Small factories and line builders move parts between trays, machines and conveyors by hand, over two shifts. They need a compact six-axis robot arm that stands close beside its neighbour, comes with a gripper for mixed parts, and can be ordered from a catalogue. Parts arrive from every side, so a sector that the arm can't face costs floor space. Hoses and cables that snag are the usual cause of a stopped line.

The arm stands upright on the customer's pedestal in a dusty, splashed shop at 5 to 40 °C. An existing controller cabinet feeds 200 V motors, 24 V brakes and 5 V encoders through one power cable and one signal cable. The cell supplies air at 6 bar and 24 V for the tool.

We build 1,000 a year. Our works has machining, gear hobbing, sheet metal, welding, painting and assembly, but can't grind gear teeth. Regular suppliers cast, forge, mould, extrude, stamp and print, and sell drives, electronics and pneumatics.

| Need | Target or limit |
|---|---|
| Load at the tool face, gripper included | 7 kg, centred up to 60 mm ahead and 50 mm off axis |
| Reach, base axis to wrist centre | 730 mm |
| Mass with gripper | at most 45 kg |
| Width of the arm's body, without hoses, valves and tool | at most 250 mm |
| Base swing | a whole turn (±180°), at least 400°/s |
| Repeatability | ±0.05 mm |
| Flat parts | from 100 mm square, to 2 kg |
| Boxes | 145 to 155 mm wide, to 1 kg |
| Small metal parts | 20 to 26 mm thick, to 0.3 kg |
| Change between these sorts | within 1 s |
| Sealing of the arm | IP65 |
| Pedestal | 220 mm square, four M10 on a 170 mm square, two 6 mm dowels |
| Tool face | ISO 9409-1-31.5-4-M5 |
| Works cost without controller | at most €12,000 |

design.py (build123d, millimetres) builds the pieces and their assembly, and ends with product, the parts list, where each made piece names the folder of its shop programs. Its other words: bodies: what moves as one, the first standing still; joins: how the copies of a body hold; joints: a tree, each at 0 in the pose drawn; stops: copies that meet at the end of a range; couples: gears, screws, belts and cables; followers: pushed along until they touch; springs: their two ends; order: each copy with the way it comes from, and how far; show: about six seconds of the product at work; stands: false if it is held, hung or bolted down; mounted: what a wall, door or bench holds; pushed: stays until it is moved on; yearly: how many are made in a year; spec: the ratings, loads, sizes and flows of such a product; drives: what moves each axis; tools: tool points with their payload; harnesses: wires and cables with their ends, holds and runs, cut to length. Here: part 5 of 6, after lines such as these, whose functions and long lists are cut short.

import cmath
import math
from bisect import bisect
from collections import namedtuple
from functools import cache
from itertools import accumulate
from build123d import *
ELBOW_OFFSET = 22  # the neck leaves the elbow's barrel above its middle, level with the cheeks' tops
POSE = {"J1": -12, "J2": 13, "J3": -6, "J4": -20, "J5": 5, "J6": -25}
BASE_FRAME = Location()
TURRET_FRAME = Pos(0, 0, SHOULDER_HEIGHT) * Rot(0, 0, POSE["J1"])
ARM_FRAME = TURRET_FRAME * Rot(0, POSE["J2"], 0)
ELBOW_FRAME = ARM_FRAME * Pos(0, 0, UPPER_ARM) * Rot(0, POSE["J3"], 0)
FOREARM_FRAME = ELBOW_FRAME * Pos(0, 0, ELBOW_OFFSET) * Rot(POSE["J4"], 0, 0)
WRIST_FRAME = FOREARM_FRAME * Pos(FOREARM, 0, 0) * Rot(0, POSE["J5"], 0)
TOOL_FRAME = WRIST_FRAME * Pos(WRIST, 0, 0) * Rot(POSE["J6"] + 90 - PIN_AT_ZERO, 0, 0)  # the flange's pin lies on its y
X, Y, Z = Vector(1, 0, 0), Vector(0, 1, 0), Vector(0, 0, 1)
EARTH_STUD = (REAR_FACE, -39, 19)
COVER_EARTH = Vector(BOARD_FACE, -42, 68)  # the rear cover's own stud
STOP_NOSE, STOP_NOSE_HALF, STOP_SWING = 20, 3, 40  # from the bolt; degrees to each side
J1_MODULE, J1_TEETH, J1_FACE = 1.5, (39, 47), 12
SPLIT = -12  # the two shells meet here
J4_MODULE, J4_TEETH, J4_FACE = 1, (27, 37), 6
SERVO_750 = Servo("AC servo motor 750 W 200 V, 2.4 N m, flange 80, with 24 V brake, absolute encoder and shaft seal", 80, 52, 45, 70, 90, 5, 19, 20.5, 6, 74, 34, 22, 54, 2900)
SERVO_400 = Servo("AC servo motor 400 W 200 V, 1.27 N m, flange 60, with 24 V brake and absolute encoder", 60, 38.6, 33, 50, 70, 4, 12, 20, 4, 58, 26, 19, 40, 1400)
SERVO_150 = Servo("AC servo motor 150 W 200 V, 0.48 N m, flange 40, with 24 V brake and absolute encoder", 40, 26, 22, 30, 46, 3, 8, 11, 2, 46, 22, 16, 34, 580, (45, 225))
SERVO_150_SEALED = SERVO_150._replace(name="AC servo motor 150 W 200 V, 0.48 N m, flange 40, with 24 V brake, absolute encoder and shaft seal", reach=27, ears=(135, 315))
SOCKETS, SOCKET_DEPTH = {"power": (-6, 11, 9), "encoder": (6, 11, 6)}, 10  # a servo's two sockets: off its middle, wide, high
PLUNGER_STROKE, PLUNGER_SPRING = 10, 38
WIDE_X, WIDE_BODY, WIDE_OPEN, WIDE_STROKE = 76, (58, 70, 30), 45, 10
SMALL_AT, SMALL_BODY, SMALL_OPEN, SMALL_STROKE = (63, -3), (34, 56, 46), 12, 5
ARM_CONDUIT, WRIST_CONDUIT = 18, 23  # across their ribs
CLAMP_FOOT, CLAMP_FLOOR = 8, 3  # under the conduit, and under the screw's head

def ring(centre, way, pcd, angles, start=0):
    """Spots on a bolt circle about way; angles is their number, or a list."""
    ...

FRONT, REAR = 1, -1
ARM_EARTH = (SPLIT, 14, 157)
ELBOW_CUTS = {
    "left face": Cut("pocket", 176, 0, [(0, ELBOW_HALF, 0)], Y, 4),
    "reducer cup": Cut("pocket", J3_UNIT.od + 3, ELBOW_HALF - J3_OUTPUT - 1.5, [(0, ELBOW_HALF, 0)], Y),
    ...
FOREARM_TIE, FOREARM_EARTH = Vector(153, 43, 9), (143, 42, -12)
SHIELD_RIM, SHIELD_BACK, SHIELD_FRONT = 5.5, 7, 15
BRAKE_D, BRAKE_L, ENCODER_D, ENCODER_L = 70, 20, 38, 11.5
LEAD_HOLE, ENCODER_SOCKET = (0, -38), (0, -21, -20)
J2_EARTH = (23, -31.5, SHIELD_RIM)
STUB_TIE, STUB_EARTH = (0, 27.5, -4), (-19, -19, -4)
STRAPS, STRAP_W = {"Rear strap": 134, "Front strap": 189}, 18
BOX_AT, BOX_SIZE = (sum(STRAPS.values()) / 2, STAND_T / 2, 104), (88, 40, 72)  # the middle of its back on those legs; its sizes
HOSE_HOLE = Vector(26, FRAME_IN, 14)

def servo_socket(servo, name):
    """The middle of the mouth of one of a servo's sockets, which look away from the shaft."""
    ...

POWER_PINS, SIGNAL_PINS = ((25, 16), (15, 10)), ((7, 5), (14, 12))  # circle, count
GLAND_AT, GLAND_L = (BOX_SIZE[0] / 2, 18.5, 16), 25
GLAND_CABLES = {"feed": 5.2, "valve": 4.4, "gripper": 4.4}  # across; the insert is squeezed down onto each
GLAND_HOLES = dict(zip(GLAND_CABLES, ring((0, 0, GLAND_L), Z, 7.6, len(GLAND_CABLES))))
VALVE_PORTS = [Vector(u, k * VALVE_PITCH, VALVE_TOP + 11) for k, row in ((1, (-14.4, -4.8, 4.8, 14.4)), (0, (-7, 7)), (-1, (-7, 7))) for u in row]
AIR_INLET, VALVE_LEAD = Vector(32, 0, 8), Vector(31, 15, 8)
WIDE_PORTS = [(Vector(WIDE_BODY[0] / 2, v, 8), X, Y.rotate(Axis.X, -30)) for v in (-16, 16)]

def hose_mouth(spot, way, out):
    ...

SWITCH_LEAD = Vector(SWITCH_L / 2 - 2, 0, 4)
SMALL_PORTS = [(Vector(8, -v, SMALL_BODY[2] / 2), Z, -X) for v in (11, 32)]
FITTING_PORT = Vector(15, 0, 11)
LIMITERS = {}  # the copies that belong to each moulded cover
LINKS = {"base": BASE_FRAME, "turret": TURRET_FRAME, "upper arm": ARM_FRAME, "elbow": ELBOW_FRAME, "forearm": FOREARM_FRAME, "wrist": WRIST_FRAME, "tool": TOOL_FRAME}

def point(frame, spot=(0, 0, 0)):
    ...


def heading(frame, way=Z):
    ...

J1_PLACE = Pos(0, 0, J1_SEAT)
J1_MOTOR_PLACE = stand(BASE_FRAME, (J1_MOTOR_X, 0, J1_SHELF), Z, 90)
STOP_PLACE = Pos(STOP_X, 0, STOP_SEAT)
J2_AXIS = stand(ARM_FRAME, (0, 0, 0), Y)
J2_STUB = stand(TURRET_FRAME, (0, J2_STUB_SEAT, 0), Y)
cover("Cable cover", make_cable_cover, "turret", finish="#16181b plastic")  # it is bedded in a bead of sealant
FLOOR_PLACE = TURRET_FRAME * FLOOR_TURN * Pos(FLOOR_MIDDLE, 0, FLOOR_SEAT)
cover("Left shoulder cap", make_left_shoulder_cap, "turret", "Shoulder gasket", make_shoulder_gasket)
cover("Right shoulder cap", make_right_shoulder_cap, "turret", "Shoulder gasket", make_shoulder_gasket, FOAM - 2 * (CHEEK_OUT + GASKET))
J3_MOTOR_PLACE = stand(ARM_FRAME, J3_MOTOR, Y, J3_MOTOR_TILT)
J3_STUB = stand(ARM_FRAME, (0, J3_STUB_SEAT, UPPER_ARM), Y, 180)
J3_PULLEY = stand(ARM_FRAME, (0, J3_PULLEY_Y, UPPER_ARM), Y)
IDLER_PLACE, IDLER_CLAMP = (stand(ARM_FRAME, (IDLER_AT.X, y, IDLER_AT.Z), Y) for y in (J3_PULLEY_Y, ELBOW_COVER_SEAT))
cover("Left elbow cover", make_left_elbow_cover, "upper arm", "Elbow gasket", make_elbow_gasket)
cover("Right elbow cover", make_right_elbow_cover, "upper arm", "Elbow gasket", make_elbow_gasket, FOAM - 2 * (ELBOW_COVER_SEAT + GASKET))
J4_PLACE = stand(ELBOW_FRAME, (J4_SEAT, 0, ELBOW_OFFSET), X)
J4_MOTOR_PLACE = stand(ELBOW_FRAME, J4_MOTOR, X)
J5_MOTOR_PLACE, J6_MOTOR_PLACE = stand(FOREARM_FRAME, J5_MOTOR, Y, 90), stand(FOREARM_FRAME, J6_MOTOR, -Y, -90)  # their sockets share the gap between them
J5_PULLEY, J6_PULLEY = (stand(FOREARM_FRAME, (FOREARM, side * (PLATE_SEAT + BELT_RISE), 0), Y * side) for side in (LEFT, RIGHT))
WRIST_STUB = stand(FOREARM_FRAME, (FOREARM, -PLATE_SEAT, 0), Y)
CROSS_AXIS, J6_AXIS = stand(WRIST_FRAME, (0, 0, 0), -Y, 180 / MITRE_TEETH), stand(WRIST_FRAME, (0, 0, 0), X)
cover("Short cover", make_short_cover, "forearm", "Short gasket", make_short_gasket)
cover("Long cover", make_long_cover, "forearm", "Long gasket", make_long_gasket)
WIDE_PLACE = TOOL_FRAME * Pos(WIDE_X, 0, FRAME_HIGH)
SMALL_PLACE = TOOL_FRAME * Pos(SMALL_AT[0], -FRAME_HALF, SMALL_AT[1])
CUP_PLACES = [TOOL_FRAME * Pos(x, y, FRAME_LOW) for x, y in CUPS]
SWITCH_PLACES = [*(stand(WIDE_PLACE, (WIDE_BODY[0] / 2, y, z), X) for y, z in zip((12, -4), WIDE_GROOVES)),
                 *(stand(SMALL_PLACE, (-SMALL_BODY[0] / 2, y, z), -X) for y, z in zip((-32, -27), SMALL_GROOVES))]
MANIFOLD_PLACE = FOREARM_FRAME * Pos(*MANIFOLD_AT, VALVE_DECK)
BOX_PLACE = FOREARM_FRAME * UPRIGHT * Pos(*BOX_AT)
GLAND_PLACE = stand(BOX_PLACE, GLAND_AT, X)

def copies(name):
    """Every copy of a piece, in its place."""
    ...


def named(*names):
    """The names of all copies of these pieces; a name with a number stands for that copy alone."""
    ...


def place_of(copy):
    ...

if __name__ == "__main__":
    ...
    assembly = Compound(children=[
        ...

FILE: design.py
        *copies("J3 reducer screw"),  # J3 reducer screw
        *copies("J3 motor pulley"),  # J3 motor pulley
        *copies("J3 motor pulley set screw"),  # J3 motor pulley set screw
        *copies("J3 driven pulley"),  # J3 driven pulley
        *copies("J3 driven pulley set screw"),  # J3 driven pulley set screw
        *copies("J3 belt"),  # J3 belt
        *copies("Idler pin"),  # Idler pin
        *copies("J3 idler inner ring"),  # J3 idler inner ring
        *copies("J3 idler outer ring"),  # J3 idler outer ring
        *copies("Idler washer"),  # Idler washer
        *copies("Idler screw"),  # Idler screw
        *copies("J3 stub screw"),  # J3 stub screw
        *copies("J3 support bearing inner ring"),  # J3 support bearing inner ring
        *copies("J3 support bearing outer ring"),  # J3 support bearing outer ring
        *copies("Arm tie mount"),  # Arm tie mount
        *copies("Arm tie mount screw"),  # Arm tie mount screw
        *copies("J3 tie mount"),  # J3 tie mount
        *copies("J3 tie mount screw"),  # J3 tie mount screw
        *copies("Elbow"),  # Elbow
        *copies("J3 output screw"),  # J3 output screw
        *copies("J3 output dowel"),  # J3 output dowel
        *copies("Elbow earth screw"),  # Elbow earth screw
        *copies("Elbow earth lock washer"),  # Elbow earth lock washer
        *copies("Elbow tie mount"),  # Elbow tie mount
        *copies("Elbow tie mount screw"),  # Elbow tie mount screw
        *copies("J4 motor stator"),  # J4 motor stator
        *copies("J4 motor brake"),  # J4 motor brake
        *copies("J4 motor encoder"),  # J4 motor encoder
        *copies("J4 motor rotor"),  # J4 motor rotor
        *copies("J4 motor screw"),  # J4 motor screw
        *copies("J4 gear case"),  # J4 gear case
        *copies("J4 case seal"),  # J4 case seal
        *copies("J4 grease plug"),  # J4 grease plug
        *copies("J4 access plug"),  # J4 access plug
        *copies("J4 case dowel"),  # J4 case dowel
        *copies("J4 case screw"),  # J4 case screw
        *copies("J4 pinion"),  # J4 pinion
        *copies("J4 reducer housing"),  # J4 reducer housing
        *copies("J4 reducer output"),  # J4 reducer output
        *copies("J4 wave generator"),  # J4 wave generator
        *copies("J4 reducer screw"),  # J4 reducer screw
        *copies("J4 O-ring"),  # J4 O-ring
        *copies("J4 wheel"),  # J4 wheel
        *copies("J4 wheel screw"),  # J4 wheel screw
        *copies("Forearm"),  # Forearm
        *copies("J4 output screw"),  # J4 output screw
        *copies("J4 seal"),  # J4 seal
        *copies("Driver hole plug"),  # Driver hole plug
        *copies("Tie spacer"),  # Tie spacer
        *copies("Forearm tie mount"),  # Forearm tie mount
        *copies("Forearm tie mount screw"),  # Forearm tie mount screw
        *copies("Forearm earth screw"),  # Forearm earth screw
        *copies("Forearm earth lock washer"),  # Forearm earth lock washer
        *copies("J4 tube"),  # J4 tube
        *copies("Short cover"),  # Short cover
        *copies("Short gasket"),  # Short gasket
        *copies("Short cover screw"),  # Short cover screw
        *copies("Nose screw"),  # Nose screw
        *copies("Long cover"),  # Long cover
        *copies("Long gasket"),  # Long gasket
        *copies("Long cover screw"),  # Long cover screw
        *copies("J5 motor stator"),  # J5 motor stator
        *copies("J5 motor brake"),  # J5 motor brake
        *copies("J5 motor encoder"),  # J5 motor encoder
        *copies("J5 motor rotor"),  # J5 motor rotor
        *copies("J5 motor screw"),  # J5 motor screw
        *copies("Belt motor plate"),  # Belt motor plate
        *copies("J5 plate screw"),  # J5 plate screw
        *copies("J6 motor stator"),  # J6 motor stator
        *copies("J6 motor brake"),  # J6 motor brake
        *copies("J6 motor encoder"),  # J6 motor encoder
        *copies("J6 motor rotor"),  # J6 motor rotor
        *copies("J6 motor screw"),  # J6 motor screw
        *copies("J6 plate screw"),  # J6 plate screw
        *copies("J5 reducer housing"),  # J5 reducer housing
        *copies("J5 reducer output"),  # J5 reducer output
        *copies("J5 wave generator"),  # J5 wave generator
        *copies("Reducer plate"),  # Reducer plate
        *copies("J5 reducer screw"),  # J5 reducer screw
        *copies("Reducer plate screw"),  # Reducer plate screw
        *copies("J5 motor pulley"),  # J5 motor pulley
        *copies("J5 motor pulley set screw"),  # J5 motor pulley set screw
        *copies("J5 driven pulley"),  # J5 driven pulley
        *copies("J5 driven pulley set screw"),  # J5 driven pulley set screw
        *copies("J5 belt"),  # J5 belt
        *copies("Wrist stub"),  # Wrist stub
        *copies("Wrist stub screw"),  # Wrist stub screw
        *copies("J5 support bearing inner ring"),  # J5 support bearing inner ring
        *copies("J5 support bearing outer ring"),  # J5 support bearing outer ring
        *copies("Cross shaft bearing inner ring"),  # Cross shaft bearing inner ring
        *copies("Cross shaft bearing outer ring"),  # Cross shaft bearing outer ring
        *copies("Cross shaft"),  # Cross shaft
        *copies("Cross key"),  # Cross key
        *copies("J6 key"),  # J6 key
        *copies("J6 motor pulley"),  # J6 motor pulley
        *copies("J6 motor pulley set screw"),  # J6 motor pulley set screw
        *copies("J6 driven pulley"),  # J6 driven pulley
        *copies("J6 driven pulley set screw"),  # J6 driven pulley set screw
        *copies("J6 belt"),  # J6 belt
        *copies("Mitre gear"),  # Mitre gear
        *copies("Mitre set screw"),  # Mitre set screw
        *copies("Wrist"),  # Wrist
        *copies("Wrist seal"),  # Wrist seal
        *copies("Cross shaft seal"),  # Cross shaft seal
        *copies("Wrist grease plug"),  # Wrist grease plug
        *copies("J5 output screw"),  # J5 output screw
        *copies("J6 reducer housing"),  # J6 reducer housing
        *copies("J6 reducer output"),  # J6 reducer output
        *copies("J6 wave generator"),  # J6 wave generator
        *copies("J6 shaft bearing inner ring"),  # J6 shaft bearing inner ring
        *copies("J6 shaft bearing outer ring"),  # J6 shaft bearing outer ring
        *copies("J6 reducer screw"),  # J6 reducer screw
        *copies("Tool flange"),  # Tool flange
        *copies("Flange screw"),  # Flange screw
        *copies("Centring ring"),  # Centring ring
        *copies("Tool dowel"),  # Tool dowel
        *copies("Back plate"),  # Back plate
        *copies("Side plate"),  # Side plate
        *copies("Cup plate"),  # Cup plate
        *copies("Top plate"),  # Top plate
        *copies("Sensor arm"),  # Sensor arm
        *copies("Sensor dowel"),  # Sensor dowel
        *copies("Tool screw"),  # Tool screw
        *copies("Corner screw"),  # Corner screw
        *copies("Back plate screw"),  # Back plate screw
        *copies("Cup plate screw"),  # Cup plate screw
        *copies("Top plate screw"),  # Top plate screw
        *copies("Sensor arm screw"),  # Sensor arm screw
        *copies("Part sensor"),  # Part sensor
        *copies("Probe"),  # Probe
        *copies("Wide gripper"),  # Wide gripper
        *copies("Wide gripper screw"),  # Wide gripper screw
        *copies("Small gripper"),  # Small gripper
        *copies("Small gripper screw"),  # Small gripper screw
        *copies("Cylinder switch"),  # Cylinder switch
        *copies("Switch set screw"),  # Switch set screw
        *copies("Jaw carrier"),  # Jaw carrier
        *copies("Jaw"),  # Jaw
        *copies("Jaw screw"),  # Jaw screw
        *copies("Jaw pad"),  # Jaw pad
        *copies("Pad screw"),  # Pad screw
        *copies("Small jaw"),  # Small jaw
        *copies("Finger"),  # Finger
        *copies("Finger screw"),  # Finger screw
        *copies("Finger tip"),  # Finger tip
        *copies("Tip screw"),  # Tip screw
        *copies("Plunger bush"),  # Plunger bush
        *copies("Plunger nut"),  # Plunger nut
        *copies("Plunger rod"),  # Plunger rod
        *copies("Plunger cap"),  # Plunger cap
        *copies("Cup fitting"),  # Cup fitting
        *copies("Plunger spring"),  # Plunger spring
        *copies("Suction cup"),  # Suction cup
        *copies("Cup screw"),  # Cup screw
        *copies("Turret bracket"),  # Turret bracket
        *copies("Upper turret post"),  # Upper turret post
        *copies("Upper turret post screw"),  # Upper turret post screw
        *copies("Lower turret post"),  # Lower turret post
        *copies("Lower turret post screw"),  # Lower turret post screw
        *copies("Turret clamp"),  # Turret clamp
        *copies("Turret clamp screw"),  # Turret clamp screw
        *copies("Arm bracket"),  # Arm bracket
        *copies("Long post"),  # Long post
        *copies("Long post screw"),  # Long post screw
        *copies("Short post"),  # Short post
        *copies("Short post screw"),  # Short post screw
        *copies("Arm clamp"),  # Arm clamp
        *copies("Arm clamp screw"),  # Arm clamp screw
        *copies("Valve plate"),  # Valve plate
        *copies("Valve plate screw"),  # Valve plate screw
        *copies("Rear strap"),  # Rear strap
        *copies("Front strap"),  # Front strap
        *copies("Stand screw"),  # Stand screw
        *copies("Stand clamp"),  # Stand clamp
        *copies("Stand clamp screw"),  # Stand clamp screw
        *copies("Stand clamp nut"),  # Stand clamp nut
        *copies("Deck bracket"),  # Deck bracket
        *copies("Deck bracket screw"),  # Deck bracket screw
        *copies("Deck clamp"),  # Deck clamp
        *copies("Deck clamp screw"),  # Deck clamp screw
        *copies("Gripper clamp"),  # Gripper clamp
        *copies("Gripper clamp screw"),  # Gripper clamp screw
        *copies("Junction box"),  # Junction box
        *copies("Box screw"),  # Box screw
        *copies("Gland"),  # Gland
        *copies("Valve manifold"),  # Valve manifold
        *copies("Solenoid"),  # Solenoid
        *copies("Silencer"),  # Silencer
        *copies("Manifold screw"),  # Manifold screw
    ])

# ---------------------------------------------------------------- joints and drives
STRETCHED = -90 - POSE["J3"]
# J2 runs until the upper arm nears the lips of the turret's floor, and J3 runs back until the elbow's raised neck nears the fork's saddle.
ENDS = {"J1": (-180, 180), "J2": (-110, 120), "J3": (-110, 155), "J4": (-200, 200), "J5": (-125, 125), "J6": (-360, 360)}
RANGES = {axis: [end + (STRETCHED if axis == "J3" else -POSE[axis]) for end in ends] for axis, ends in ENDS.items()}
# The conduits are cut for the whole range of each axis. As on any dressed arm, two neighbours can't both be at their ends: the elbow folds with the box rolled aside,
# the forearm rolls with the elbow half open, and the wrist folds with the conduit's clamp turned outward. This bulky gripper and its valves meet the links before J3 and J5 end.
FIRST = {"J3": {"J4": -88}, "J4": {"J3": -50}, "J5": {"J6": 135}}


def joint(name, on, moves, frame, way=Z, span=None, kind="hinge"):
    limits = {key: value for key, value in (("range", list(span or ())), ("after", FIRST.get(name))) if value}
    return {"name": name, "type": kind, "on": on, "moves": moves, "at": point(frame), "axis": heading(frame, way)} | limits


JOINTS = [joint(axis, on, moves, LINKS[moves], way, RANGES[axis]) for axis, on, moves, way in zip(RANGES, LINKS, list(LINKS)[1:], (Z, Y, Y, X, Y, X))]
JOINTS += [
    joint("J1 input", "base", "J1 input", J1_PLACE), joint("J1 rotor", "base", "J1 rotor", J1_MOTOR_PLACE),
    joint("stop", "base", "stop", STOP_PLACE, Z, (-STOP_SWING, STOP_SWING)),
    joint("J2 rotor", "upper arm", "J2 rotor", J2_AXIS),
    joint("J3 input", "upper arm", "J3 input", J3_PULLEY), joint("J3 rotor", "upper arm", "J3 rotor", J3_MOTOR_PLACE), joint("J3 idler", "upper arm", "J3 idler", IDLER_PLACE),
    joint("J4 input", "elbow", "J4 input", J4_PLACE), joint("J4 rotor", "elbow", "J4 rotor", J4_MOTOR_PLACE),
    joint("J5 input", "forearm", "J5 input", J5_PULLEY), joint("J5 rotor", "forearm", "J5 rotor", J5_MOTOR_PLACE),
    joint("J6 input", "wrist", "J6 input", J6_AXIS), joint("cross shaft", "wrist", "cross shaft", CROSS_AXIS), joint("J6 rotor", "forearm", "J6 rotor", J6_MOTOR_PLACE),
    joint("left jaw", "tool", "left jaw", WIDE_PLACE, -Y, (0, WIDE_STROKE), "slide"), joint("right jaw", "tool", "right jaw", WIDE_PLACE, Y, (0, WIDE_STROKE), "slide"),
    joint("upper finger", "tool", "upper finger", SMALL_PLACE, -Z, (0, SMALL_STROKE), "slide"), joint("lower finger", "tool", "lower finger", SMALL_PLACE, Z, (0, SMALL_STROKE), "slide"),
    *(joint(f"plunger {k}", "tool", f"plunger {k}", place, Z, (0, PLUNGER_STROKE), "slide") for k, place in enumerate(CUP_PLACES, 1)),
]


def reduces(axis, follower, ratio):
    return {"follows": follower, "drive": axis, "ratio": ratio, "between": named(f"{axis} wave generator", f"{axis} reducer output"), "unit": True}


def belted(axis, driver):
    return {"follows": f"{axis} rotor", "drive": driver, "between": named(f"{axis} motor pulley", f"{axis} driven pulley"), "belt": f"{axis} belt-1"}


def geared(axis, teeth):
    return {"follows": f"{axis} rotor", "drive": f"{axis} input", "ratio": -teeth[1] / teeth[0], "between": named(f"{axis} pinion", f"{axis} wheel")}


COUPLES = [
    reduces("J1", "J1 input", -50), geared("J1", J1_TEETH), reduces("J2", "J2 rotor", 80), reduces("J3", "J3 input", -80), belted("J3", "J3 input"),
    {"follows": "J3 idler", "drive": "J3 input", "between": named("J3 idler outer ring", "J3 driven pulley"), "belt": "J3 belt-1", "crossed": True},  # on the belt's back it turns the other way
    reduces("J4", "J4 input", -50), geared("J4", J4_TEETH), reduces("J5", "J5 input", -50), belted("J5", "J5 input"), reduces("J6", "J6 input", -50),
    {"follows": "cross shaft", "drive": "J6 input", "ratio": -1, "between": named("Mitre gear")},
    belted("J6", "cross shaft"),  # the belt also runs when J5 bends, and the controller adds that turn to J6's motor
]
# Rated and peak torque are the lower of the reducer's rating and of motor torque x ratio x 0.7; J3's drive holds its peak to what the output's dowels bear.
# Ratios in all: 60, 80, 80, 69, 60 and 33 to 1.
DRIVES = [{"joint": axis, "by": named(f"{axis} motor stator", f"{axis} motor rotor"), "rated": rated, "peak": peak, "speed": speed, "brake": True} | ({"with": "J5"} if axis == "J6" else {})
          for axis, rated, peak, speed in (("J1", 76, 216, 470), ("J2", 151, 395, 380), ("J3", 71, 160, 520), ("J4", 21, 56, 550), ("J5", 20, 44, 550), ("J6", 10, 23, 1000))]
DRIVES += [{"joint": name, "by": ["Wide gripper-1", f"Jaw carrier-{k}"], "rated": 45, "peak": 55, "speed": 100} for k, name in enumerate(("left jaw", "right jaw"), 1)]
DRIVES += [{"joint": name, "by": ["Small gripper-1", f"Small jaw-{k}"], "rated": 42, "peak": 50, "speed": 100} for k, name in enumerate(("upper finger", "lower finger"), 1)]

# The screws are of class 12.9, but for the stop's bolt. Those that clamp only metal go in with medium thread-locking compound, which also seals them; the two arm shells meet on flange sealant.
# So do the other metal joints that lie outside the lip seals: J1's reducer on the base, both faces of the motor can's flange, both faces of J3's reducer, and the three stubs in their cheeks.
# The earth screws go in dry. So do the screws in plastics, which the compound would craze: they have a nylon patch, and those of the moulded covers take 0.6 N m on their sleeves.
# At J2 and J3 the output's screws are run in loosely, its dowels are pressed in through the casting, and the screws then take 13 N m (M6) and 8 N m (M5).
# Last, wicking retaining compound fills the dowels' play, so that all of them bear.
# Plain dowels are m6 pins, pressed into H7 holes; both are drawn at their nominal size
JOINS = [[*named(a, b), how] for a, b, how in (
    ("J1 tube", "Turret", "press"), ("J4 tube", "Forearm", "press"), ("J1 seal", "Turret", "press"), ("J4 seal", "Elbow", "press"),
    ("J1 case seal", "J1 gear case", "press"), ("J4 case seal", "J4 gear case", "press"), ("J2 shaft seal", "Motor can", "press"), ("J2 output cap", "J2 reducer output", "press"),
    ("Wrist seal", "Wrist", "press"), ("Cross shaft seal", "Wrist stub", "press"),
    *((pin, f"{axis} reducer output", "press") for axis in ("J2", "J3") for pin in named(f"{axis} output dowel")), *((pin, "Elbow", "press") for pin in named("J4 case dowel")), ("Stator pin", "Motor can", "press"),
    ("J2 front bearing inner ring", "Rotor shaft", "press"), ("J2 back bearing inner ring", "Rotor shaft", "press"),
    ("Shell dowel-1", "Front shell", "press"), ("Shell dowel-2", "Front shell", "press"), ("Tool dowel", "Tool flange", "press"), ("Sensor dowel", "Sensor arm", "press"),
    *((f"Suction cup-{k}", f"Plunger rod-{k}", "press") for k in range(1, 5)), *((limiter, name, "press") for name, row in LIMITERS.items() for limiter in row),
    # Retaining compound, of a grade that a puller parts. The outer rings that are not listed slide in their seats.
    ("J2 support bearing inner ring", "Stub-1", "glue"), ("J3 support bearing inner ring", "Stub-2", "glue"), ("J5 support bearing inner ring", "Wrist stub", "glue"),
    *((pin, casting, "glue") for axis, casting in (("J2", "Turret"), ("J3", "Elbow")) for pin in named(f"{axis} output dowel")),
    ("J1 pinion", "J1 motor rotor", "glue"), ("J4 pinion", "J4 motor rotor", "glue"), ("J2 motor stator", "Motor can", "glue"), ("J2 motor rotor", "Rotor shaft", "glue"),
    ("J2 front bearing outer ring", "Motor can", "glue"), ("J2 support bearing outer ring", "Front shell", "glue"),
    ("J3 support bearing outer ring", "Elbow", "glue"), ("J6 shaft bearing inner ring", "J6 wave generator", "glue"), ("J3 idler inner ring", "Idler pin", "glue"),
    *((f"Cross shaft bearing {part} ring-{k}", seat, "glue") for part, seat in (("inner", "Cross shaft"), ("outer", "Wrist stub")) for k in (1, 2)),
)]


# ---------------------------------------------------------------- order of assembly
def put(frame, way, travel, *names):
    return {"put": named(*names), "from": heading(frame, way), "travel": travel}


def lead(frame, moves, *names):
    """Puts pieces in by several straight moves, listed from their place outward."""
    return {"put": named(*names), "path": [heading(frame, move) for move in moves]}


def drive_in(*names):
    """Screws, each row along its own axis."""
    return [put(place_of(name), Z, 40, name) for name in names]


def in_shell(side, *names):
    """Those screws of each row that lie in one shell of the upper arm."""
    return [put(place_of(name), Z, 40, *(copy for copy in named(name) if ((ARM_FRAME.inverse() * place_of(copy)).position.X - SPLIT) * side > 0)) for name in names]


def group(name, first, *steps):
    return {"group": name, "steps": [{"put": named(*first)}, *(s for step in steps for s in (step if isinstance(step, list) else [step]))]}


def motor_parts(axis):
    return [f"{axis} motor {part}" for part in ("stator", "rotor", "brake", "encoder")]


def reducer_parts(axis):
    return [f"{axis} reducer housing", f"{axis} reducer output", f"{axis} wave generator"]


def rings(name, number=1):
    return [f"{name} {part} ring-{number}" for part in ("inner", "outer")]


def pulley_on(name):
    return [put(place_of(name), Z, 20, name), *drive_in(f"{name} set screw")]


def belt_motor(axis, plate):
    """A servo with its plate and its pulley."""
    return group(f"{axis} motor", motor_parts(axis), put(place_of(f"{axis} motor stator"), Z, 40, plate), drive_in(f"{axis} motor screw"), pulley_on(f"{axis} motor pulley"))


def gear_motor(axis):
    """A servo with its pinion, in its gear case."""
    place = place_of(f"{axis} gear case")
    return [group(f"{axis} case", [f"{axis} gear case"], put(place, -Z, 20, f"{axis} case seal")),
            group(f"{axis} motor", motor_parts(axis), put(place, Z, 30, f"{axis} pinion"), put(place, Z, 40, f"@{axis} case"), drive_in(f"{axis} motor screw"))]


def gear_unit(axis):
    """A hollow reducer with its O-ring and its wheel."""
    place = place_of(f"{axis} reducer housing")
    return group(f"{axis} gear", reducer_parts(axis), put(place, -Z, 10, f"{axis} O-ring"), put(place, -Z, 20, f"{axis} wheel"), drive_in(f"{axis} wheel screw"))


def close(frame, way, seal, name):
    return [group(name.lower(), [name], put(frame, -way, 10, *LIMITERS[name])), *[put(frame, way, 40, seal) for _ in range(bool(seal))], put(frame, way, 40, f"@{name.lower()}"), *drive_in(f"{name} screw")]


def clip_on(name):
    return [put(place_of(name), Z, 30, name), *drive_in(f"{name} screw")]


def earth_on(name, travel=40):
    return [put(place_of(f"{name} screw"), Z, travel, f"{name} {part}") for part in ("lock washer", "screw")]


def slide_switches(*numbers):
    return [step for k in numbers for step in (put(SWITCH_PLACES[k - 1], X, 80, f"Cylinder switch-{k}"), *drive_in(f"Switch set screw-{k}"))]


def wind(name):
    """An endless belt is slipped over its pulleys with the motor loose, and then tensioned; "wound" stands for that"""
    return {"put": named(name), "in_place": "wound"}


ORDER = group(
    "robot", ["Base"],
    gear_motor("J1"), lead(BASE_FRAME, (Z * 4.3, X * -47, Z * -4.2, X * -30, Z * -3, X * -130), "@J1 motor"), drive_in("J1 case screw"),
    gear_unit("J1"), put(BASE_FRAME, Z, 90, "@J1 gear"), drive_in("J1 reducer screw", "Stop block", "Stop sleeve", "Stop bolt"), earth_on("Earth"),
    group("turret", ["Turret"], put(BASE_FRAME, -Z, 20, "J1 seal")), put(BASE_FRAME, Z, 40, "@turret"), drive_in("J1 output screw"), put(BASE_FRAME, Z, 130, "J1 tube"), drive_in("J1 grease plug"),
    put(FLOOR_PLACE, Z, 30, "Floor gasket"), put(FLOOR_PLACE, Z, 30, "Floor cover"), drive_in("Floor screw"),
    group("J2 rotor", ["Rotor shaft"], put(J2_AXIS, Z, 60, "J2 motor rotor"), put(J2_AXIS, Z, 40, *rings("J2 front bearing")), put(J2_AXIS, -Z, 40, *rings("J2 back bearing")), put(J2_AXIS, X, 10, "Shaft key-2")),
    group("J2 drive", ["Motor can"], put(J2_AXIS, -Z, 60, "J2 shaft seal"), put(J2_AXIS, -Z, 60, "J2 motor stator"), put(J2_AXIS, X, 15, "Stator pin"), put(J2_AXIS, -Z, 90, "@J2 rotor"),
          put(J2_AXIS, -Z, 50, "End shield"), drive_in(*named("Shield screw")), put(J2_AXIS, -Z, 40, "J2 brake", "J2 brake disc"), drive_in("Brake screw"), earth_on("J2 earth"),
          put(J2_AXIS, -Z, 20, "J2 encoder", "J2 encoder hub"), drive_in("Encoder screw", "Encoder set screw"), put(J2_AXIS, X, 10, "Shaft key-1"), put(J2_AXIS, Z, 30, *reducer_parts("J2")),
          drive_in("Shaft end washer", "Shaft end screw", "J2 output cap")),
    lead(TURRET_FRAME, (Y * -34, Z * 150), "@J2 drive"), drive_in("J2 output screw", "J2 output dowel"),
    group("idler", ["Idler pin"], put(IDLER_PLACE, -Z, 15, *rings("J3 idler"))),
    group("front shell", ["Front shell"], put(ARM_FRAME, -X, 20, "Shell dowel"), put(ARM_FRAME, -X, 50, "@idler"), drive_in("Idler washer", "Idler screw"), earth_on("Arm earth"), clip_on("Arm tie mount")),
    put(ARM_FRAME, X, 110, "@front shell"),
    gear_motor("J4"), gear_unit("J4"), group("J3 gear", reducer_parts("J3")),
    group("elbow", ["Elbow"], put(ELBOW_FRAME, Y, 40, "@J3 gear"), drive_in("J3 output screw", "J3 output dowel"), pulley_on("J3 driven pulley"),
          lead(ELBOW_FRAME, (X * 0.3, Vector(0, -1.5, 14.2), X * 50.4, Z * 12, X * 100), "@J4 motor"), drive_in("J4 case dowel", "J4 case screw"),
          lead(ELBOW_FRAME, (Vector(0, -2, 3), Y * -40, Vector(14, 0, -8), Y * -40), "Elbow tie mount"), put(ELBOW_FRAME, -Y, 75, "Elbow tie mount screw"), earth_on("Elbow earth", 75),
          put(ELBOW_FRAME, X, 15, "J4 seal"), put(ELBOW_FRAME, X, 60, "@J4 gear"), drive_in("J4 reducer screw")),
    lead(ARM_FRAME, (X * -26, Vector(-8, 0, 14), Z * 150), "@elbow"), in_shell(FRONT, "J2 reducer screw", "J3 reducer screw"),
    group("J2 stub", ["Stub-1"], put(J2_STUB, Z, 15, *rings("J2 support bearing"))), put(ARM_FRAME, -Y, 60, "@J2 stub"), drive_in("J2 stub screw"), clip_on("J2 tie mount"), earth_on("Turret earth"),
    group("J3 stub", ["Stub-2"], put(J3_STUB, Z, 15, *rings("J3 support bearing"))), put(ARM_FRAME, -Y, 50, "@J3 stub"), in_shell(FRONT, "J3 stub screw"), clip_on("J3 tie mount"),
    # The belt goes round the elbow's pulley through the window, and over the motor's while that is still loose in the hand. The idler tensions it, now and in service.
    belt_motor("J3", "J3 motor bracket"), put(ARM_FRAME, -X, 70, "@J3 motor"), wind("J3 belt"), drive_in("J3 bracket screw"),
    # With the arm parked, the front shell alone carries both joints: the rear one comes off again only to renew that belt, its motor or the harness.
    put(ARM_FRAME, -X, 110, "Rear shell"), drive_in("Fork screw", "Foot screw"), in_shell(REAR, "J2 reducer screw", "J3 reducer screw", "J3 stub screw"),
    group("forearm", ["Forearm"], put(FOREARM_FRAME, -X, 40, "J4 tube")), put(FOREARM_FRAME, X, 90, "@forearm"),
    # The hub's screws are set through the side window, and a straight driver tightens them from the wrist's end.
    [lead(FOREARM_FRAME, (X * 32, Y * -90), screw) for screw in named("J4 output screw")], put(FOREARM_FRAME, X, 120, "Driver hole plug"), drive_in("J4 grease plug", "J4 access plug"),
    earth_on("Forearm earth", 100), [put(FOREARM_FRAME, -Y, 110, name) for name in ("Tie spacer", "Forearm tie mount", "Forearm tie mount screw")],
    group("wrist", ["Wrist"], put(WRIST_FRAME, -Y, 20, "Wrist seal")), put(FOREARM_FRAME, X, 100, "@wrist"),
    group("J5 gear", reducer_parts("J5")), put(FOREARM_FRAME, Y, 40, "@J5 gear"), drive_in("J5 output screw"),
    put(FOREARM_FRAME, Y, 20, "Reducer plate"), drive_in("J5 reducer screw", "Reducer plate screw"), pulley_on("J5 driven pulley"),
    group("cross shaft", ["Wrist stub"], put(WRIST_STUB, Z, 25, *rings("J5 support bearing")), put(WRIST_STUB, Z, 15, "Cross shaft seal"),
          put(WRIST_STUB, -Z, 15, *rings("Cross shaft bearing")), put(WRIST_STUB, Z, 15, *rings("Cross shaft bearing", 2)),
          put(CROSS_AXIS, Z, 50, "Cross shaft"), put(CROSS_AXIS, X, 8, "Cross key"), put(CROSS_AXIS, -Z, 20, "Mitre gear-1"), drive_in("Mitre set screw-1"), pulley_on("J6 driven pulley")),
    put(FOREARM_FRAME, -Y, 60, "@cross shaft"), drive_in("Wrist stub screw"),
    group("J6 gear", reducer_parts("J6"), put(J6_AXIS, -Z, 30, *rings("J6 shaft bearing")), put(J6_AXIS, X, 8, "J6 key"), put(J6_AXIS, -Z, 20, "Mitre gear-2"), drive_in("Mitre set screw-2")),
    put(WRIST_FRAME, X, 60, "@J6 gear"), drive_in("J6 reducer screw", "Wrist grease plug"), put(TOOL_FRAME, X, 20, "Tool flange"), drive_in("Tool dowel", "Flange screw", "Centring ring"),
    belt_motor("J6", "Belt motor plate-2"), put(FOREARM_FRAME, -Y, 110, "@J6 motor"), drive_in("J6 plate screw"), wind("J6 belt"),
    belt_motor("J5", "Belt motor plate-1"), put(FOREARM_FRAME, Y, 110, "@J5 motor"), drive_in("J5 plate screw"), wind("J5 belt"),
    group("bottom", ["Bottom plate"], clip_on("Base tie mount")), put(BASE_FRAME, -Z, 30, "Bottom gasket"), put(BASE_FRAME, -Z, 30, "@bottom"), drive_in("Bottom screw"),
    group("rear cover", ["Rear cover"], put(BASE_FRAME, -X, 30, "Power socket", "Signal socket"), drive_in("Socket screw"), earth_on("Cover earth", 60),
          put(BASE_FRAME, X, 60, "Battery board"), drive_in("Board screw")),
    put(BASE_FRAME, -X, 30, "Rear gasket"), put(BASE_FRAME, -X, 40, "@rear cover"), drive_in("Rear cover screw"),
    close(TURRET_FRAME, -Y, None, "Cable cover"), close(TURRET_FRAME, Y, "Shoulder gasket-1", "Left shoulder cap"), close(TURRET_FRAME, -Y, "Shoulder gasket-2", "Right shoulder cap"),
    close(ARM_FRAME, Y, "Elbow gasket-1", "Left elbow cover"), close(ARM_FRAME, -Y, "Elbow gasket-2", "Right elbow cover"),
    close(FOREARM_FRAME, Y, "Short gasket", "Short cover"), drive_in("Nose screw"), close(FOREARM_FRAME, -Y, "Long gasket", "Long cover"),
    put(TURRET_FRAME, -Y, 30, "Upper turret post", "Lower turret post"), put(TURRET_FRAME, -Y, 30, "Turret bracket"), drive_in("Upper turret post screw", "Lower turret post screw"), clip_on("Turret clamp"),
    put(ARM_FRAME, -Y, 30, "Long post", "Short post"), put(ARM_FRAME, -Y, 30, "Arm bracket"), drive_in("Long post screw", "Short post screw"), clip_on("Arm clamp"),
    put(FOREARM_FRAME, Z, 30, "Valve plate"), drive_in("Valve plate screw"), clip_on("Deck bracket"), clip_on("Deck clamp"),
    put(FOREARM_FRAME, Z, 60, "Valve manifold", "Solenoid", "Silencer"), drive_in("Manifold screw"),
    group("junction box", ["Junction box"], put(GLAND_PLACE, Z, 20, "Gland")),
    put(FOREARM_FRAME, Z, 30, *STRAPS), clip_on("Stand clamp"), put(place_of("Stand clamp nut"), Z, 8, "Stand clamp nut"), drive_in("Stand screw"), put(BOX_PLACE, Z, 80, "@junction box"), drive_in("Box screw"),
    [group(f"finger {k}", [f"Finger-{k}"], drive_in(f"Finger tip-{k}", f"Tip screw-{2 * k - 1}", f"Tip screw-{2 * k}")) for k in (1, 2)],
    group("small gripper", ["Small gripper", "Small jaw"], slide_switches(3, 4), put(TOOL_FRAME, Z, 20, "@finger 1"), put(TOOL_FRAME, -Z, 20, "@finger 2"), drive_in(*named("Finger screw"))),
    group("wide gripper", ["Wide gripper", "Jaw carrier"], slide_switches(1, 2), put(TOOL_FRAME, -Z, 20, "Top plate"), drive_in("Wide gripper screw"),
          put(TOOL_FRAME, Y, 20, "Jaw-1"), put(TOOL_FRAME, -Y, 20, "Jaw-2"), drive_in(*named("Jaw screw")), put(TOOL_FRAME, Z, 30, "Jaw pad"), drive_in(*named("Pad screw"))),
    [group(f"stem {k}", [f"Plunger rod-{k}"], put(TOOL_FRAME, Z, 70, f"Plunger spring-{k}")) for k in range(1, 5)],
    group("cups", ["Cup plate"], put(TOOL_FRAME, -Z, 20, "Plunger bush"), put(TOOL_FRAME, Z, 20, "Plunger nut"), [put(TOOL_FRAME, -Z, 40, f"@stem {k}") for k in range(1, 5)],
          put(TOOL_FRAME, Z, 20, "Plunger cap"), put(TOOL_FRAME, Z, 20, "Cup fitting"), put(TOOL_FRAME, -Z, 20, "Suction cup"), drive_in("Cup screw")),
    group("gripper", ["Side plate"], put(TOOL_FRAME, -Y, 20, "@small gripper"), drive_in("Small gripper screw"), put(TOOL_FRAME, Z, 40, "@wide gripper"), drive_in("Top plate screw"),
          put(TOOL_FRAME, -Z, 60, "@cups"), drive_in("Cup plate screw"), put(TOOL_FRAME, -X, 20, "Back plate"), drive_in("Corner screw", "Back plate screw"), clip_on("Gripper clamp")),

    put(TOOL_FRAME, X, 40, "@gripper"), put(TOOL_FRAME, X, 120, "Tool screw"),
    put(TOOL_FRAME, Y, 20, "Sensor dowel"), put(TOOL_FRAME, Y, 20, "Sensor arm"), drive_in("Sensor arm screw"), put(TOOL_FRAME, X, 70, "Probe"), put(TOOL_FRAME, X, 20, "Part sensor"),
)["steps"]

# ---------------------------------------------------------------- wiring
# The controller stands in a cabinet of its own; it fuses each rail, and its stop circuit cuts the six drives and lets the brakes close. Rails and loads:
#   Motor phases, 200 V, from six drive outputs by the power socket: J1 4.6 A and J2 4.2 A on AWG20, J3 2.6 A on AWG22, J4 to J6 1.2 A on AWG24.
#   Brakes, 24 V, from six brake outputs by the power socket: 0.4 A each on AWG26, with two returns on AWG24.
#   Earth: one trunk to the upper arm and one to the forearm, with a spliced branch to every motor, to a stud in each link and to one in the rear cover. No contact or lug takes two wires.
#   Encoders, 5.2 V at the socket, 0.6 A, and one serial line, by the signal socket and the battery board, which adds 3.6 V and terminates the line.
#     They have plugs of their own. The line is a screened twisted pair; its screen passes every plug and splice, and the board's screw earths it.
#   Tool, 24 V 0.5 A and air at 6 bar, by the outer conduit: six solenoid outputs and the inputs of part sensor, vacuum switch and four gripper switches meet in the junction box.
#     Three cables pass its gland: the feed, the valves' and the gripper's, which branches on the gripper.
def end(copy, by, frame, spot, out, row=None):
    return {"on": named(copy)[0], "by": by, "at": point(frame, spot), "out": heading(frame, out)} | ({"row": heading(frame, row)} if row else {})


def fork(frame, spot, along):
    return {"at": point(frame, spot), "along": heading(frame, Vector(along).normalized())}


def tied(mount, bundle):
    return {"tie": named(mount)[0]} | fork(place_of(mount), (9, 0, 5.7 + bundle / 2), Y)


def clamped(clamp, d):
    return {"by": clamp} | fork(place_of(clamp), (0, 0, CLAMP_FOOT + d / 2), Y)


def by_way(frame, *spots):
    return [point(frame, spot) for spot in spots]


def at_step(name):
    """The step at which an end is plugged or a tie is closed, where that is not when its harness is laid."""
    return {"after": named(name)[0]} if name else {}


def servo_plug(axis, motor, socket, step=None):
    plug = end(f"{axis} motor stator", {"power": "Micro-Fit 2x3", "encoder": "JST GH 6"}[socket], place_of(f"{axis} motor stator"), servo_socket(motor, socket), -Z, X)
    return {f"{axis} {socket}": plug | KEYED | at_step(step)}


def inline(name, out, mate, step=None):
    """One half of a plug pair between two harnesses."""
    by, body, spot, row = PLUG_PAIRS[name]
    frame = LINKS[body]
    return {name: {"by": by, "body": body, "at": point(frame, spot), "out": heading(frame, out), "row": heading(frame, row), "mates": f"{mate}.{name}"} | at_step(step)}


def splices(body, spot, along):
    """Crimped splices in shrink sleeves, one for each net, on a stretch that no joint moves."""
    return {"by": "splice", "body": body} | fork(LINKS[body], spot, along)


def socket_pins(copy, rows):
    place = place_of(copy)
    spots = [spot for pcd, count in rows for spot in ring((0, 0, -9), Z, pcd, count)]
    return end(copy, "solder", place, (0, 0, -9), -Z) | {"pins": {str(k): point(place, spot) for k, spot in enumerate(spots, 1)}}


KEYED = {"keyed": "each branch reaches only its own motor"}
PHASES = {"J1": ("AWG20", 4.6), "J2": ("AWG20", 4.2), "J3": ("AWG22", 2.6), "J4": ("AWG24", 1.2), "J5": ("AWG24", 1.2), "J6": ("AWG24", 1.2)}
PLUG_PAIRS = {"arm plug": ("Micro-Fit 2x5", "base", (-122, 24, 115), Y), "wrist plug": ("Micro-Fit 2x7", "base", (-133, 24, 115), Y), "J2 power": ("Micro-Fit 2x3", "upper arm", (2, -8, 108), X),
              "elbow plug": ("Micro-Fit 2x7", "upper arm", (17, -76, 356), X), "elbow bus": ("PicoBlade 6", "upper arm", (17, -85, 356), X)}
# The poles of a motor's plug are U, V, W, brake, return, earth; those of an encoder's plug, and the first splices of a group, are numbered as BUS.
BUS = ("+5V", "0V", "SD+", "SD-", "VBAT", "SCREEN")
RETURN, EARTH = 7, 8  # the other two splices


def motor_wires(axis, start, first, finish, last):
    """Phases and brake of one motor, from pole first of one end to pole last of another."""
    size, amps = PHASES[axis]
    cores = [(phase, f"{size} PTFE flex {colour}", amps) for phase, colour in zip("UVW", ("red", "white", "black"))] + [("brake", "AWG26 PTFE flex orange", 0.4)]
    return [[f"{axis} {net}", f"{start}.{first + k}", f"{finish}.{last + k}", wire, load] for k, (net, wire, load) in enumerate(cores)]


def returns(splice, brakes):
    """brakes: how many of them each branch serves."""
    return [["brake return", f"{splice}.{RETURN}", pole, "AWG24 PTFE flex blue", round(0.4 * count, 1)] for pole, count in brakes.items()]


def earths(splice, size, *poles):
    return [["PE", f"{splice}.{EARTH}", pole, f"{size} PTFE flex green-yellow"] for pole in poles]


def bus_wires(legs):
    """legs: from, to, and the number of encoders beyond."""
    return [[net, f"{a}.{BUS.index(net) + 1}", f"{b}.{BUS.index(net) + 1}", f"AWG26 PTFE flex {colour}", round(amps * count, 3)]
            for a, b, count in legs for net, colour, amps in (("+5V", "red", 0.1), ("0V", "black", 0.1), ("VBAT", "brown", 0.001))]


def bus_pairs(legs, mm2=0.08, d=1.7):
    cores = [[net, str(BUS.index(net) + 1), str(BUS.index(net) + 1), colour, 0.02] for net, colour in (("SD+", "blue"), ("SD-", "white"), ("SCREEN", "grey"))]
    return [{"kind": f"3x{mm2} screened torsion robot cable, twisted pair and drain wire", "d": d, "from": a, "to": b, "cores": cores} for a, b, _ in legs]


WRIST_AXES = {"J4": 1, "J5": 5, "J6": 9}  # their first poles in the wrist plug and the elbow plug
ARM_LEGS = (("board", "hump", 6), ("hump", "J1 encoder", 1), ("hump", "waist", 5), ("waist", "J2 encoder", 1), ("waist", "J3 encoder", 1), ("waist", "elbow bus", 3))
WRIST_LEGS = (("elbow bus", "cheek", 3), ("cheek", "J4 encoder", 1), ("cheek", "forearm", 2), ("forearm", "J5 encoder", 1), ("forearm", "J6 encoder", 1))
SOCKET_HARNESS = {  # soldered on the bench
    "name": "Socket lead", "after": "Socket screw-1",
    "ends": {
        "socket": socket_pins("Power socket", POWER_PINS), "cover": splices("base", (-134, -32, 76), Z),
        "cover earth": end("Cover earth screw", "ring M4", BASE_FRAME, COVER_EARTH, Y, X) | at_step("Cover earth screw"),
        "earth": end("Earth screw", "ring M4", BASE_FRAME, EARTH_STUD, Z, -X) | at_step("Rear gasket"), **servo_plug("J1", SERVO_750, "power", "Rear gasket"),
        **inline("arm plug", Z, "Arm", "Rear gasket"), **inline("wrist plug", Z, "Arm", "Rear gasket"),
    },
    "holds": {"arch": fork(BASE_FRAME, (-128, -4, 154), Y)},
    "runs": [
        ["socket", 95, *by_way(BASE_FRAME, (-175, -20, 46), (-143, -26, 50)), "cover", 95, *by_way(BASE_FRAME, (-131, -30, 130)), "arch", 50, "arm plug"], ["arch", 50, "wrist plug"],
        ["cover", 55, "earth"], ["cover", 92, *by_way(BASE_FRAME, (-148, -20, 64), (-175, -12, 66), (-196, -14, 68)), "cover earth"], ["cover", 115, *by_way(BASE_FRAME, (-124, -22, 50), (-111, -8, 76)), "J1 power"],
    ],
    "wires": [
        *motor_wires("J1", "socket", 1, "J1 power", 1), *motor_wires("J2", "socket", 5, "arm plug", 1), *motor_wires("J3", "socket", 9, "arm plug", 5),
        *(wire for axis, pole in WRIST_AXES.items() for wire in motor_wires(axis, "socket", 12 + pole, "wrist plug", pole)),
        *returns("cover", {"socket.25": 6, "J1 power.5": 1, "arm plug.9": 2, "wrist plug.13": 3}),
        *earths("cover", "AWG20", "socket.26", "cover earth.1", "earth.1", "J1 power.6", "arm plug.10"), *earths("cover", "AWG22", "wrist plug.14"),
    ],
}
SIGNAL_HARNESS = {
    "name": "Signal lead", "after": "Board screw-1",
    "ends": {"socket": socket_pins("Signal socket", SIGNAL_PINS), "board": {"board": "Battery board-1", "ref": "J1"}}, "holds": {},
    "runs": [["socket", 70, *by_way(BASE_FRAME, (-183, 30, 54), (-177, 26, 74)), "board"]],
    "wires": [[net, f"socket.{k}", f"board.{k}", f"AWG24 PTFE {colour}", amps] for k, net, colour, amps in ((1, "5V_IN", "red", 0.6), (2, "0V", "black", 0.6), (5, "CELL_SENSE", "brown", 0.001))],
    "cables": bus_pairs([("socket", "board", 6)]),
}
J2_HARNESS = {  # it stays on the shoulder's drive
    "name": "J2 leads", "after": "Encoder screw-1",
    "ends": {
        "stator": end("J2 motor stator", "lead", J2_AXIS, (*LEAD_HOLE, SHIELD_RIM - 2), -Z, X), "brake": end("J2 brake", "lead", J2_AXIS, (-12, -28, SHIELD_BACK - BRAKE_L), -Z, X),
        "earth": end("J2 earth screw", "ring M3", J2_AXIS, J2_EARTH, -Y, -Z), **inline("J2 power", -Z, "Arm", "J3 belt"),
    },
    "holds": {"shoulder": fork(ARM_FRAME, (2, -8, 78), Z)},
    "runs": [["stator", 50, *by_way(ARM_FRAME, (0, -9, 48)), "shoulder", 23, "J2 power"], ["brake", 65, *by_way(ARM_FRAME, (-11, -23, 42)), "shoulder"], ["earth", 50, "shoulder"]],
    "wires": [*motor_wires("J2", "stator", 1, "J2 power", 1)[:3], ["J2 brake", "brake.1", "J2 power.4", "AWG26 PTFE orange", 0.4], ["brake return", "brake.2", "J2 power.5", "AWG26 PTFE blue", 0.4],
              ["PE", "earth.1", "J2 power.6", "AWG20 PTFE green-yellow"]],
}
ARM_HARNESS = {  # laid through J1 before the floor cover goes on; the J2 stub is slid over its tail, which is tied and plugged before the rear shell closes
    "name": "Arm", "after": "J1 tube-1",
    "ends": {
        **inline("arm plug", -Z, "Socket lead", "Rear gasket"), **inline("wrist plug", -Z, "Socket lead", "Rear gasket"), "board": {"board": "Battery board-1", "ref": "J2"},
        "hump": splices("base", (-126, 26, 42), (1, 1, -0.6)), **servo_plug("J1", SERVO_750, "encoder"),
        "turret": splices("turret", (9, -79, -58), Z), "turret earth": end("Turret earth screw", "ring M3", J2_STUB, STUB_EARTH, Y, -Z) | at_step("Turret earth screw"),
        **{name: entry | at_step("J3 belt") for name, entry in {
            **inline("J2 power", Z, "J2 leads"), "J2 encoder": end("J2 encoder", "JST GH 6", J2_AXIS, ENCODER_SOCKET, -Y, X) | KEYED,
            "waist": splices("upper arm", (-22, -34, 176), Z), "arm earth": end("Arm earth screw", "ring M4", ARM_FRAME, ARM_EARTH, -Y, -X),
            **servo_plug("J3", SERVO_400, "power"), **servo_plug("J3", SERVO_400, "encoder"), **inline("elbow plug", -Z, "Wrist"), **inline("elbow bus", -Z, "Wrist")}.items()},
    },
    "holds": {"tail": fork(BASE_FRAME, (-131, 20, 80), Z), "base tie": tied("Base tie mount", 9), "J2 tie": tied("J2 tie mount", 9) | at_step("Turret earth screw"), "arm tie": tied("Arm tie mount", 10) | at_step("J3 belt"),
              "window": fork(ARM_FRAME, (-2, -69, 318), (0.4, -0.35, 1))},
    "runs": [
        ["arm plug", 31, "tail", 43, "hump"], ["wrist plug", 29, "tail"],
        ["board", 110, *by_way(BASE_FRAME, (-170, -10, 80), (-148, 4, 60)), "hump"], ["J1 encoder", 105, *by_way(BASE_FRAME, (-116, 6, 95), (-134, 10, 60)), "hump"],
        ["hump", 145, *by_way(BASE_FRAME, (-95, 47, 26), (-45, 47, 21)), "base tie"],
        {"via": ["base tie", 380, *by_way(BASE_FRAME, (34, 22, 45), (10, 6, 105), (0, 0, 150)), *by_way(TURRET_FRAME, (0, 4, -135), (2, -24, -108), (6, -58, -106)), "turret"], "cover": "braid"},
        ["turret", 32, "J2 tie"], ["turret earth", 50, *by_way(TURRET_FRAME, (-12, -75, -6), (2, -79, -12)), "J2 tie"],
        {"via": ["J2 tie", 215, *by_way(TURRET_FRAME, (6, -76, -8), (0, -55, 0)), *by_way(ARM_FRAME, (-8, -37, 18), (-24, -36, 70)), "arm tie"], "cover": "braid"},
        ["arm tie", 27, "waist"], ["J2 power", 75, "waist"], ["J2 encoder", 135, *by_way(ARM_FRAME, (-8, -22, 80)), "arm tie"],
        ["arm earth", 60, *by_way(ARM_FRAME, (-18, -18, 152)), "waist"],
        ["waist", 75, *by_way(ARM_FRAME, (-13, -22, 196)), "J3 power"], ["waist", 90, *by_way(ARM_FRAME, (-3, -22, 196)), "J3 encoder"],
        {"via": ["waist", 175, *by_way(ARM_FRAME, (-10, -48, 220), (-4, -60.5, 285)), "window"], "cover": "braid"}, ["window", 39, "elbow plug"], ["window", 50, "elbow bus"],
    ],
    "wires": [
        *motor_wires("J2", "arm plug", 1, "J2 power", 1), *motor_wires("J3", "arm plug", 5, "J3 power", 1),
        *(wire for axis, pole in WRIST_AXES.items() for wire in motor_wires(axis, "wrist plug", pole, "elbow plug", pole)),
        *returns("waist", {"arm plug.9": 2, "J2 power.5": 1, "J3 power.5": 1}), ["brake return", "wrist plug.13", "elbow plug.13", "AWG24 PTFE flex blue", 1.2],
        *earths("turret", "AWG20", "arm plug.10", "turret earth.1", f"waist.{EARTH}"), *earths("waist", "AWG20", "arm earth.1", "J2 power.6", "J3 power.6"),
        ["PE", "wrist plug.14", "elbow plug.14", "AWG22 PTFE flex green-yellow"], *bus_wires(ARM_LEGS),
    ],
    "cables": bus_pairs(ARM_LEGS),
}
WRIST_HARNESS = {  # laid in the elbow on the bench; its tails are drawn through the stub and the J4 tube as these go on, plug after plug
    "name": "Wrist", "after": "Elbow earth screw-1",
    "ends": {
        **inline("elbow plug", Z, "Arm", "J3 belt"), **inline("elbow bus", Z, "Arm", "J3 belt"), "cheek": splices("upper arm", (19, -79, 386), Z),
        **servo_plug("J4", SERVO_150_SEALED, "power"), **servo_plug("J4", SERVO_150_SEALED, "encoder"),
        "elbow earth": end("Elbow earth screw", "ring M3", ELBOW_FRAME, ELBOW_CUTS["earth screw"].spots[0], Vector(-1, 0, -0.3).normalized(), -Y),
        "forearm": splices("forearm", (192, 0, 34), X), "forearm earth": end("Forearm earth screw", "ring M3", FOREARM_FRAME, FOREARM_EARTH, X, -Y) | at_step("Forearm earth screw"),
        **{name: plug for axis in ("J5", "J6") for socket in SOCKETS for name, plug in servo_plug(axis, SERVO_150, socket, f"{axis} belt").items()},
    },
    "holds": {"J3 tie": tied("J3 tie mount", 7) | at_step("J3 tie mount screw"), "elbow tie": tied("Elbow tie mount", 7), "forearm tie": tied("Forearm tie mount", 6) | at_step("Forearm tie mount screw")},
    "runs": [
        ["elbow plug", 24, "cheek", 55, *by_way(ARM_FRAME, (6, -77, 408)), "J3 tie"], ["elbow bus", 30, "cheek"],
        {"via": ["J3 tie", 140, *by_way(ARM_FRAME, (-4, -66, 370)), *by_way(ELBOW_FRAME, (-5, -44, 4), (-22, -30, 16), (-42, -11, 22)), "elbow tie"], "cover": "braid"},
        ["elbow tie", 105, *by_way(ELBOW_FRAME, (0, -2, 42), (-2, -22, 42), (-10, -20, 24)), "J4 power"], ["elbow tie", 95, *by_way(ELBOW_FRAME, (0, 0, 40), (0, -14, 40), (-6, -10, 22)), "J4 encoder"],
        ["elbow tie", 25, "elbow earth"],
        # Both ties lie on the roll axis, 177 apart, and are closed with J4 at zero. The wires between them lie loose, so that each twists by itself, by 1,130 degrees a metre at most.
        ["elbow tie", 181, *by_way(ELBOW_FRAME, (45, 0, ELBOW_OFFSET), (120, 0, ELBOW_OFFSET)), "forearm tie"],
        ["forearm tie", 55, *by_way(FOREARM_FRAME, (165, 0, 14), (170, 0, 30)), "forearm"], ["forearm earth", 90, *by_way(FOREARM_FRAME, (164, 36, 0), (166, 16, 28)), "forearm"],
        *(["forearm", 75, *by_way(FOREARM_FRAME, (214, 10, 24), (215, 8, 8)), f"J6 {socket}"] for socket in SOCKETS),
        *(["forearm", 85, *by_way(FOREARM_FRAME, (222, -10, 28), (229, -10, 10)), f"J5 {socket}"] for socket in SOCKETS),
    ],
    "wires": [
        *(wire for axis, pole in WRIST_AXES.items() for wire in motor_wires(axis, "elbow plug", pole, f"{axis} power", 1)),
        *returns("cheek", {"elbow plug.13": 3, "J4 power.5": 1, f"forearm.{RETURN}": 2}), *returns("forearm", {"J5 power.5": 1, "J6 power.5": 1}),
        *earths("cheek", "AWG22", "elbow plug.14", "elbow earth.1", "J4 power.6", f"forearm.{EARTH}"), *earths("forearm", "AWG22", "forearm earth.1", "J5 power.6", "J6 power.6"), *bus_wires(WRIST_LEGS),
    ],
    "cables": bus_pairs(WRIST_LEGS, 0.05, 1.4),  # the finer pair bears J4's twist
}
TOOL_PORTS = {**{f"cup {k}": end(copy, "fitting", place_of(copy), FITTING_PORT, X) for k, copy in enumerate(named("Cup fitting"), 1)},
              **{f"wide {k}": end("Wide gripper", "fitting", WIDE_PLACE, hose_mouth(*port), port[2]) for k, port in enumerate(WIDE_PORTS, 1)},
              **{f"small {k}": end("Small gripper", "fitting", SMALL_PLACE, hose_mouth(*port), port[2]) for k, port in enumerate(SMALL_PORTS, 1)}}
COILS = [(f"solenoid {k}", colour) for k, colour in enumerate(("white", "green", "yellow", "grey", "pink", "violet"), 1)]
SWITCHES = dict(zip(("wide open", "wide shut", "small open", "small shut"), named("Cylinder switch")))
GRIPPER_CORES = (("tool 24V", "brown"), ("part present", "black"), ("tool 0V", "blue"), *zip(SWITCHES, ("orange", "grey", "white", "pink")))
TOOL_CORES = (*GRIPPER_CORES, *COILS, ("vacuum reached", "red"))
MANIFOLD_CORES = [(k, *core) for k, core in enumerate(TOOL_CORES, 1) if core[0] not in ("part present", *SWITCHES)]
# The feed's loop for J1 belongs to the cell. The slack that J4 winds up stands in an arch behind the elbow, and that for J6's two turns in a loop to the left of the wrist, their depth
DRESS_PACK = {
    "name": "Dress pack",
    "ends": {
        "feed": {"by": "open", "body": "turret", "at": point(TURRET_FRAME, (-136, -148, -148)), "out": heading(TURRET_FRAME, Vector(0.3, 0.05, 1).normalized())},
        "inlet": end("Valve manifold", "fitting", MANIFOLD_PLACE, AIR_INLET, X),
        # The terminal strip has a tier for each cable; clamps of the same number are bridged.
        **{f"{cable} tier": end("Junction box", "screw", BOX_PLACE, (12 - BOX_SIZE[0] / 2, y, 12), X, Z) | {"pitch": 2.5} for cable, y in zip(GLAND_CABLES, (29, 21, 13))},
        "tool": splices("tool", (100, 34, 0), (1, -1, 0)),  # sealed in lined shrink sleeve
        "coils": end("Valve manifold", "mould", MANIFOLD_PLACE, VALVE_LEAD, X, Y),
        "sensor": end("Part sensor", "lead", place_of("Part sensor"), (0, 0, -12), -Z),
        **{net: end(copy, "lead", place_of(copy), SWITCH_LEAD, Z) for net, copy in SWITCHES.items()},
        **{f"valve {k}": end("Valve manifold", "fitting", MANIFOLD_PLACE, port, Z) for k, port in enumerate(VALVE_PORTS, 1)}, **TOOL_PORTS,
    },
    "holds": {
        **{clamp: clamped(clamp, ARM_CONDUIT) for clamp in named("Turret clamp", "Arm clamp", "Stand clamp")},
        **{clamp: clamped(clamp, WRIST_CONDUIT) for clamp in named("Deck clamp", "Gripper clamp")},
        "mouth": fork(FOREARM_FRAME, (238, -50, 70), (0.8, 0.5, -1)), "deck": fork(FOREARM_FRAME, (272, 6, 62), Y), "valves": fork(FOREARM_FRAME, (108, 18, 112), (0, -0.5, -1)),
        "gland": fork(GLAND_PLACE, (0, 0, GLAND_L + 20), Z), **{f"{cable} seal": {"by": "Gland-1"} | fork(GLAND_PLACE, spot - Z * 5, Z) for cable, spot in GLAND_HOLES.items()},
        "frame": fork(TOOL_FRAME, (72, 52, 16), (1, -0.2, -1)),
    },
    "runs": [
        {"via": ["feed", 85, "Turret clamp-2", 58.2, "Turret clamp-1", 308, *by_way(TURRET_FRAME, (8, -150, -86), (26, -168, -62), (28, -176, -26), (14, -160, 30), (-4, -132, 90)), "Arm clamp-1",
                 137, "Arm clamp-2", 490, *by_way(ELBOW_FRAME, (-92, -90, -42), (-115, -30, -25), (-108, 42, -6), (-56, 58, 15), (30, 27, 44), (114, -29, 79)), "Stand clamp-1",
                 158, *by_way(FOREARM_FRAME, (156, -64, 110), (180, -62, 126), (204, -60, 117), (222, -57, 92)), "mouth"], "cover": "conduit 13"},
        ["mouth", 76, *by_way(FOREARM_FRAME, (256, -36, 60), (269, -16, 61)), "deck"],
        ["deck", 86, *by_way(FOREARM_FRAME, (264, 27, 66), (238, 28, 70)), "inlet"],
        ["deck", 88, *by_way(FOREARM_FRAME, (267, 34, 66), (243, 42, 70)), "coils"],
        {"via": ["deck", 150, *by_way(FOREARM_FRAME, (272, 32, 84), (268, 26, 125), (268, 10, 160)), "gland"], "cover": "white spiral"},
        *(["gland", 26, f"{cable} seal", 100, f"{cable} tier"] for cable in GLAND_CABLES),
        ["deck", 150, *by_way(FOREARM_FRAME, (262, 24, 72), (240, 8, 72), (212, -6, 72), (200, -22, 74), (216, -30, 76)), "Deck clamp-1"],
        *([f"valve {k}", length, *by_way(MANIFOLD_PLACE, port + Vector(-3, 6 - port.Y / 3, 30), (-32, 16 + port.Y / 2, 104), (-64, 6 + port.Y / 3, 86)), "valves"]
          for k, (port, length) in enumerate(zip(VALVE_PORTS, (160, 168, 176, 184, 162, 176, 160, 182)), 1)),
        ["valves", 175, *by_way(FOREARM_FRAME, (120, -2, 84), (160, -13, 77), (205, -26, 76)), "Deck clamp-1"],
        {"via": ["Deck clamp-1", 730, *by_way(FOREARM_FRAME, (259, -18, 126), (314, 17, 234), (393, 70, 315), (432, 100, 208), (439, 35, 68)), "Gripper clamp-1"], "cover": "conduit 17"},
        ["Gripper clamp-1", 58, "frame"],
        *(["frame", length, *by_way(TOOL_FRAME, (78, 58 + 2 * k, -16), (74, 60, -44), (x - 20, 50, -56), (x, y, -38)), f"cup {k}"]
          for k, (x, y, length) in enumerate(((108, 16, 195), (106, 36, 172), (122, 14, 185), (122, 38, 160)), 1)),
        *(["frame", length, *by_way(TOOL_FRAME, (96, 56, 2), (114, 54, 22)), f"wide {k}"] for k, length in enumerate((135, 110), 1)),
        *(["frame", length, *by_way(TOOL_FRAME, (84, 34, -2), (66, 8, 4), (34, -10, 12), HOSE_HOLE + Vector(9 - 6 * k, -4, 2)), f"small {k}"] for k, length in enumerate((175, 195), 1)),
        ["frame", 40, "tool"], ["tool", 90, *by_way(TOOL_FRAME, (112, 8, 2), (124, -16, 4)), "sensor"],
        *(["tool", 108, *by_way(TOOL_FRAME, (118, 30, 18), (124, 26, 62)), net] for net in list(SWITCHES)[:2]),
        *(["tool", 186, *by_way(TOOL_FRAME, (96, 10, 0), (62, 0, 4), (30, -12, 9), HOSE_HOLE + Vector(0, -4, -4), (24, -56, 2)), net] for net in list(SWITCHES)[2:]),
    ],
    "cables": [
        {"kind": "black PU air hose", "d": 6, "from": "feed", "to": "inlet"},
        {"kind": "14x0.14 torsion robot cable", "d": GLAND_CABLES["feed"], "from": "feed", "to": "feed tier", "cores": [[net, str(k), str(k), colour, 0.1] for k, (net, colour) in enumerate(TOOL_CORES, 1)]},
        {"kind": "9x0.14 cable", "d": GLAND_CABLES["valve"], "from": "valve tier", "to": "coils", "cores": [[net, str(terminal), str(k), colour, 0.1] for k, (terminal, net, colour) in enumerate(MANIFOLD_CORES, 1)]},
        {"kind": "7x0.14 torsion robot cable", "d": GLAND_CABLES["gripper"], "from": "gripper tier", "to": "tool", "cores": [[net, str(k), str(k), colour, 0.07] for k, (net, colour) in enumerate(GRIPPER_CORES, 1)]},
        {"kind": "3x0.14 robot cable", "d": 3, "from": "tool", "to": "sensor", "cores": [[net, str(k), str(k), colour, 0.03] for k, (net, colour) in enumerate(GRIPPER_CORES[:3], 1)]},
        *({"kind": "2x0.14 robot cable", "d": 2.4, "from": "tool", "to": net, "cores": [["tool 24V", "1", "1", "brown", 0.01], [net, str(k), "2", "blue", 0.01]]} for k, net in enumerate(SWITCHES, 4)),
        *({"kind": "black PU air hose", "d": 4, "from": f"valve {k}", "to": port} for k, port in enumerate(TOOL_PORTS, 1)),
    ],
}
HARNESSES = [SOCKET_HARNESS, SIGNAL_HARNESS, J2_HARNESS, ARM_HARNESS, WRIST_HARNESS, DRESS_PACK]
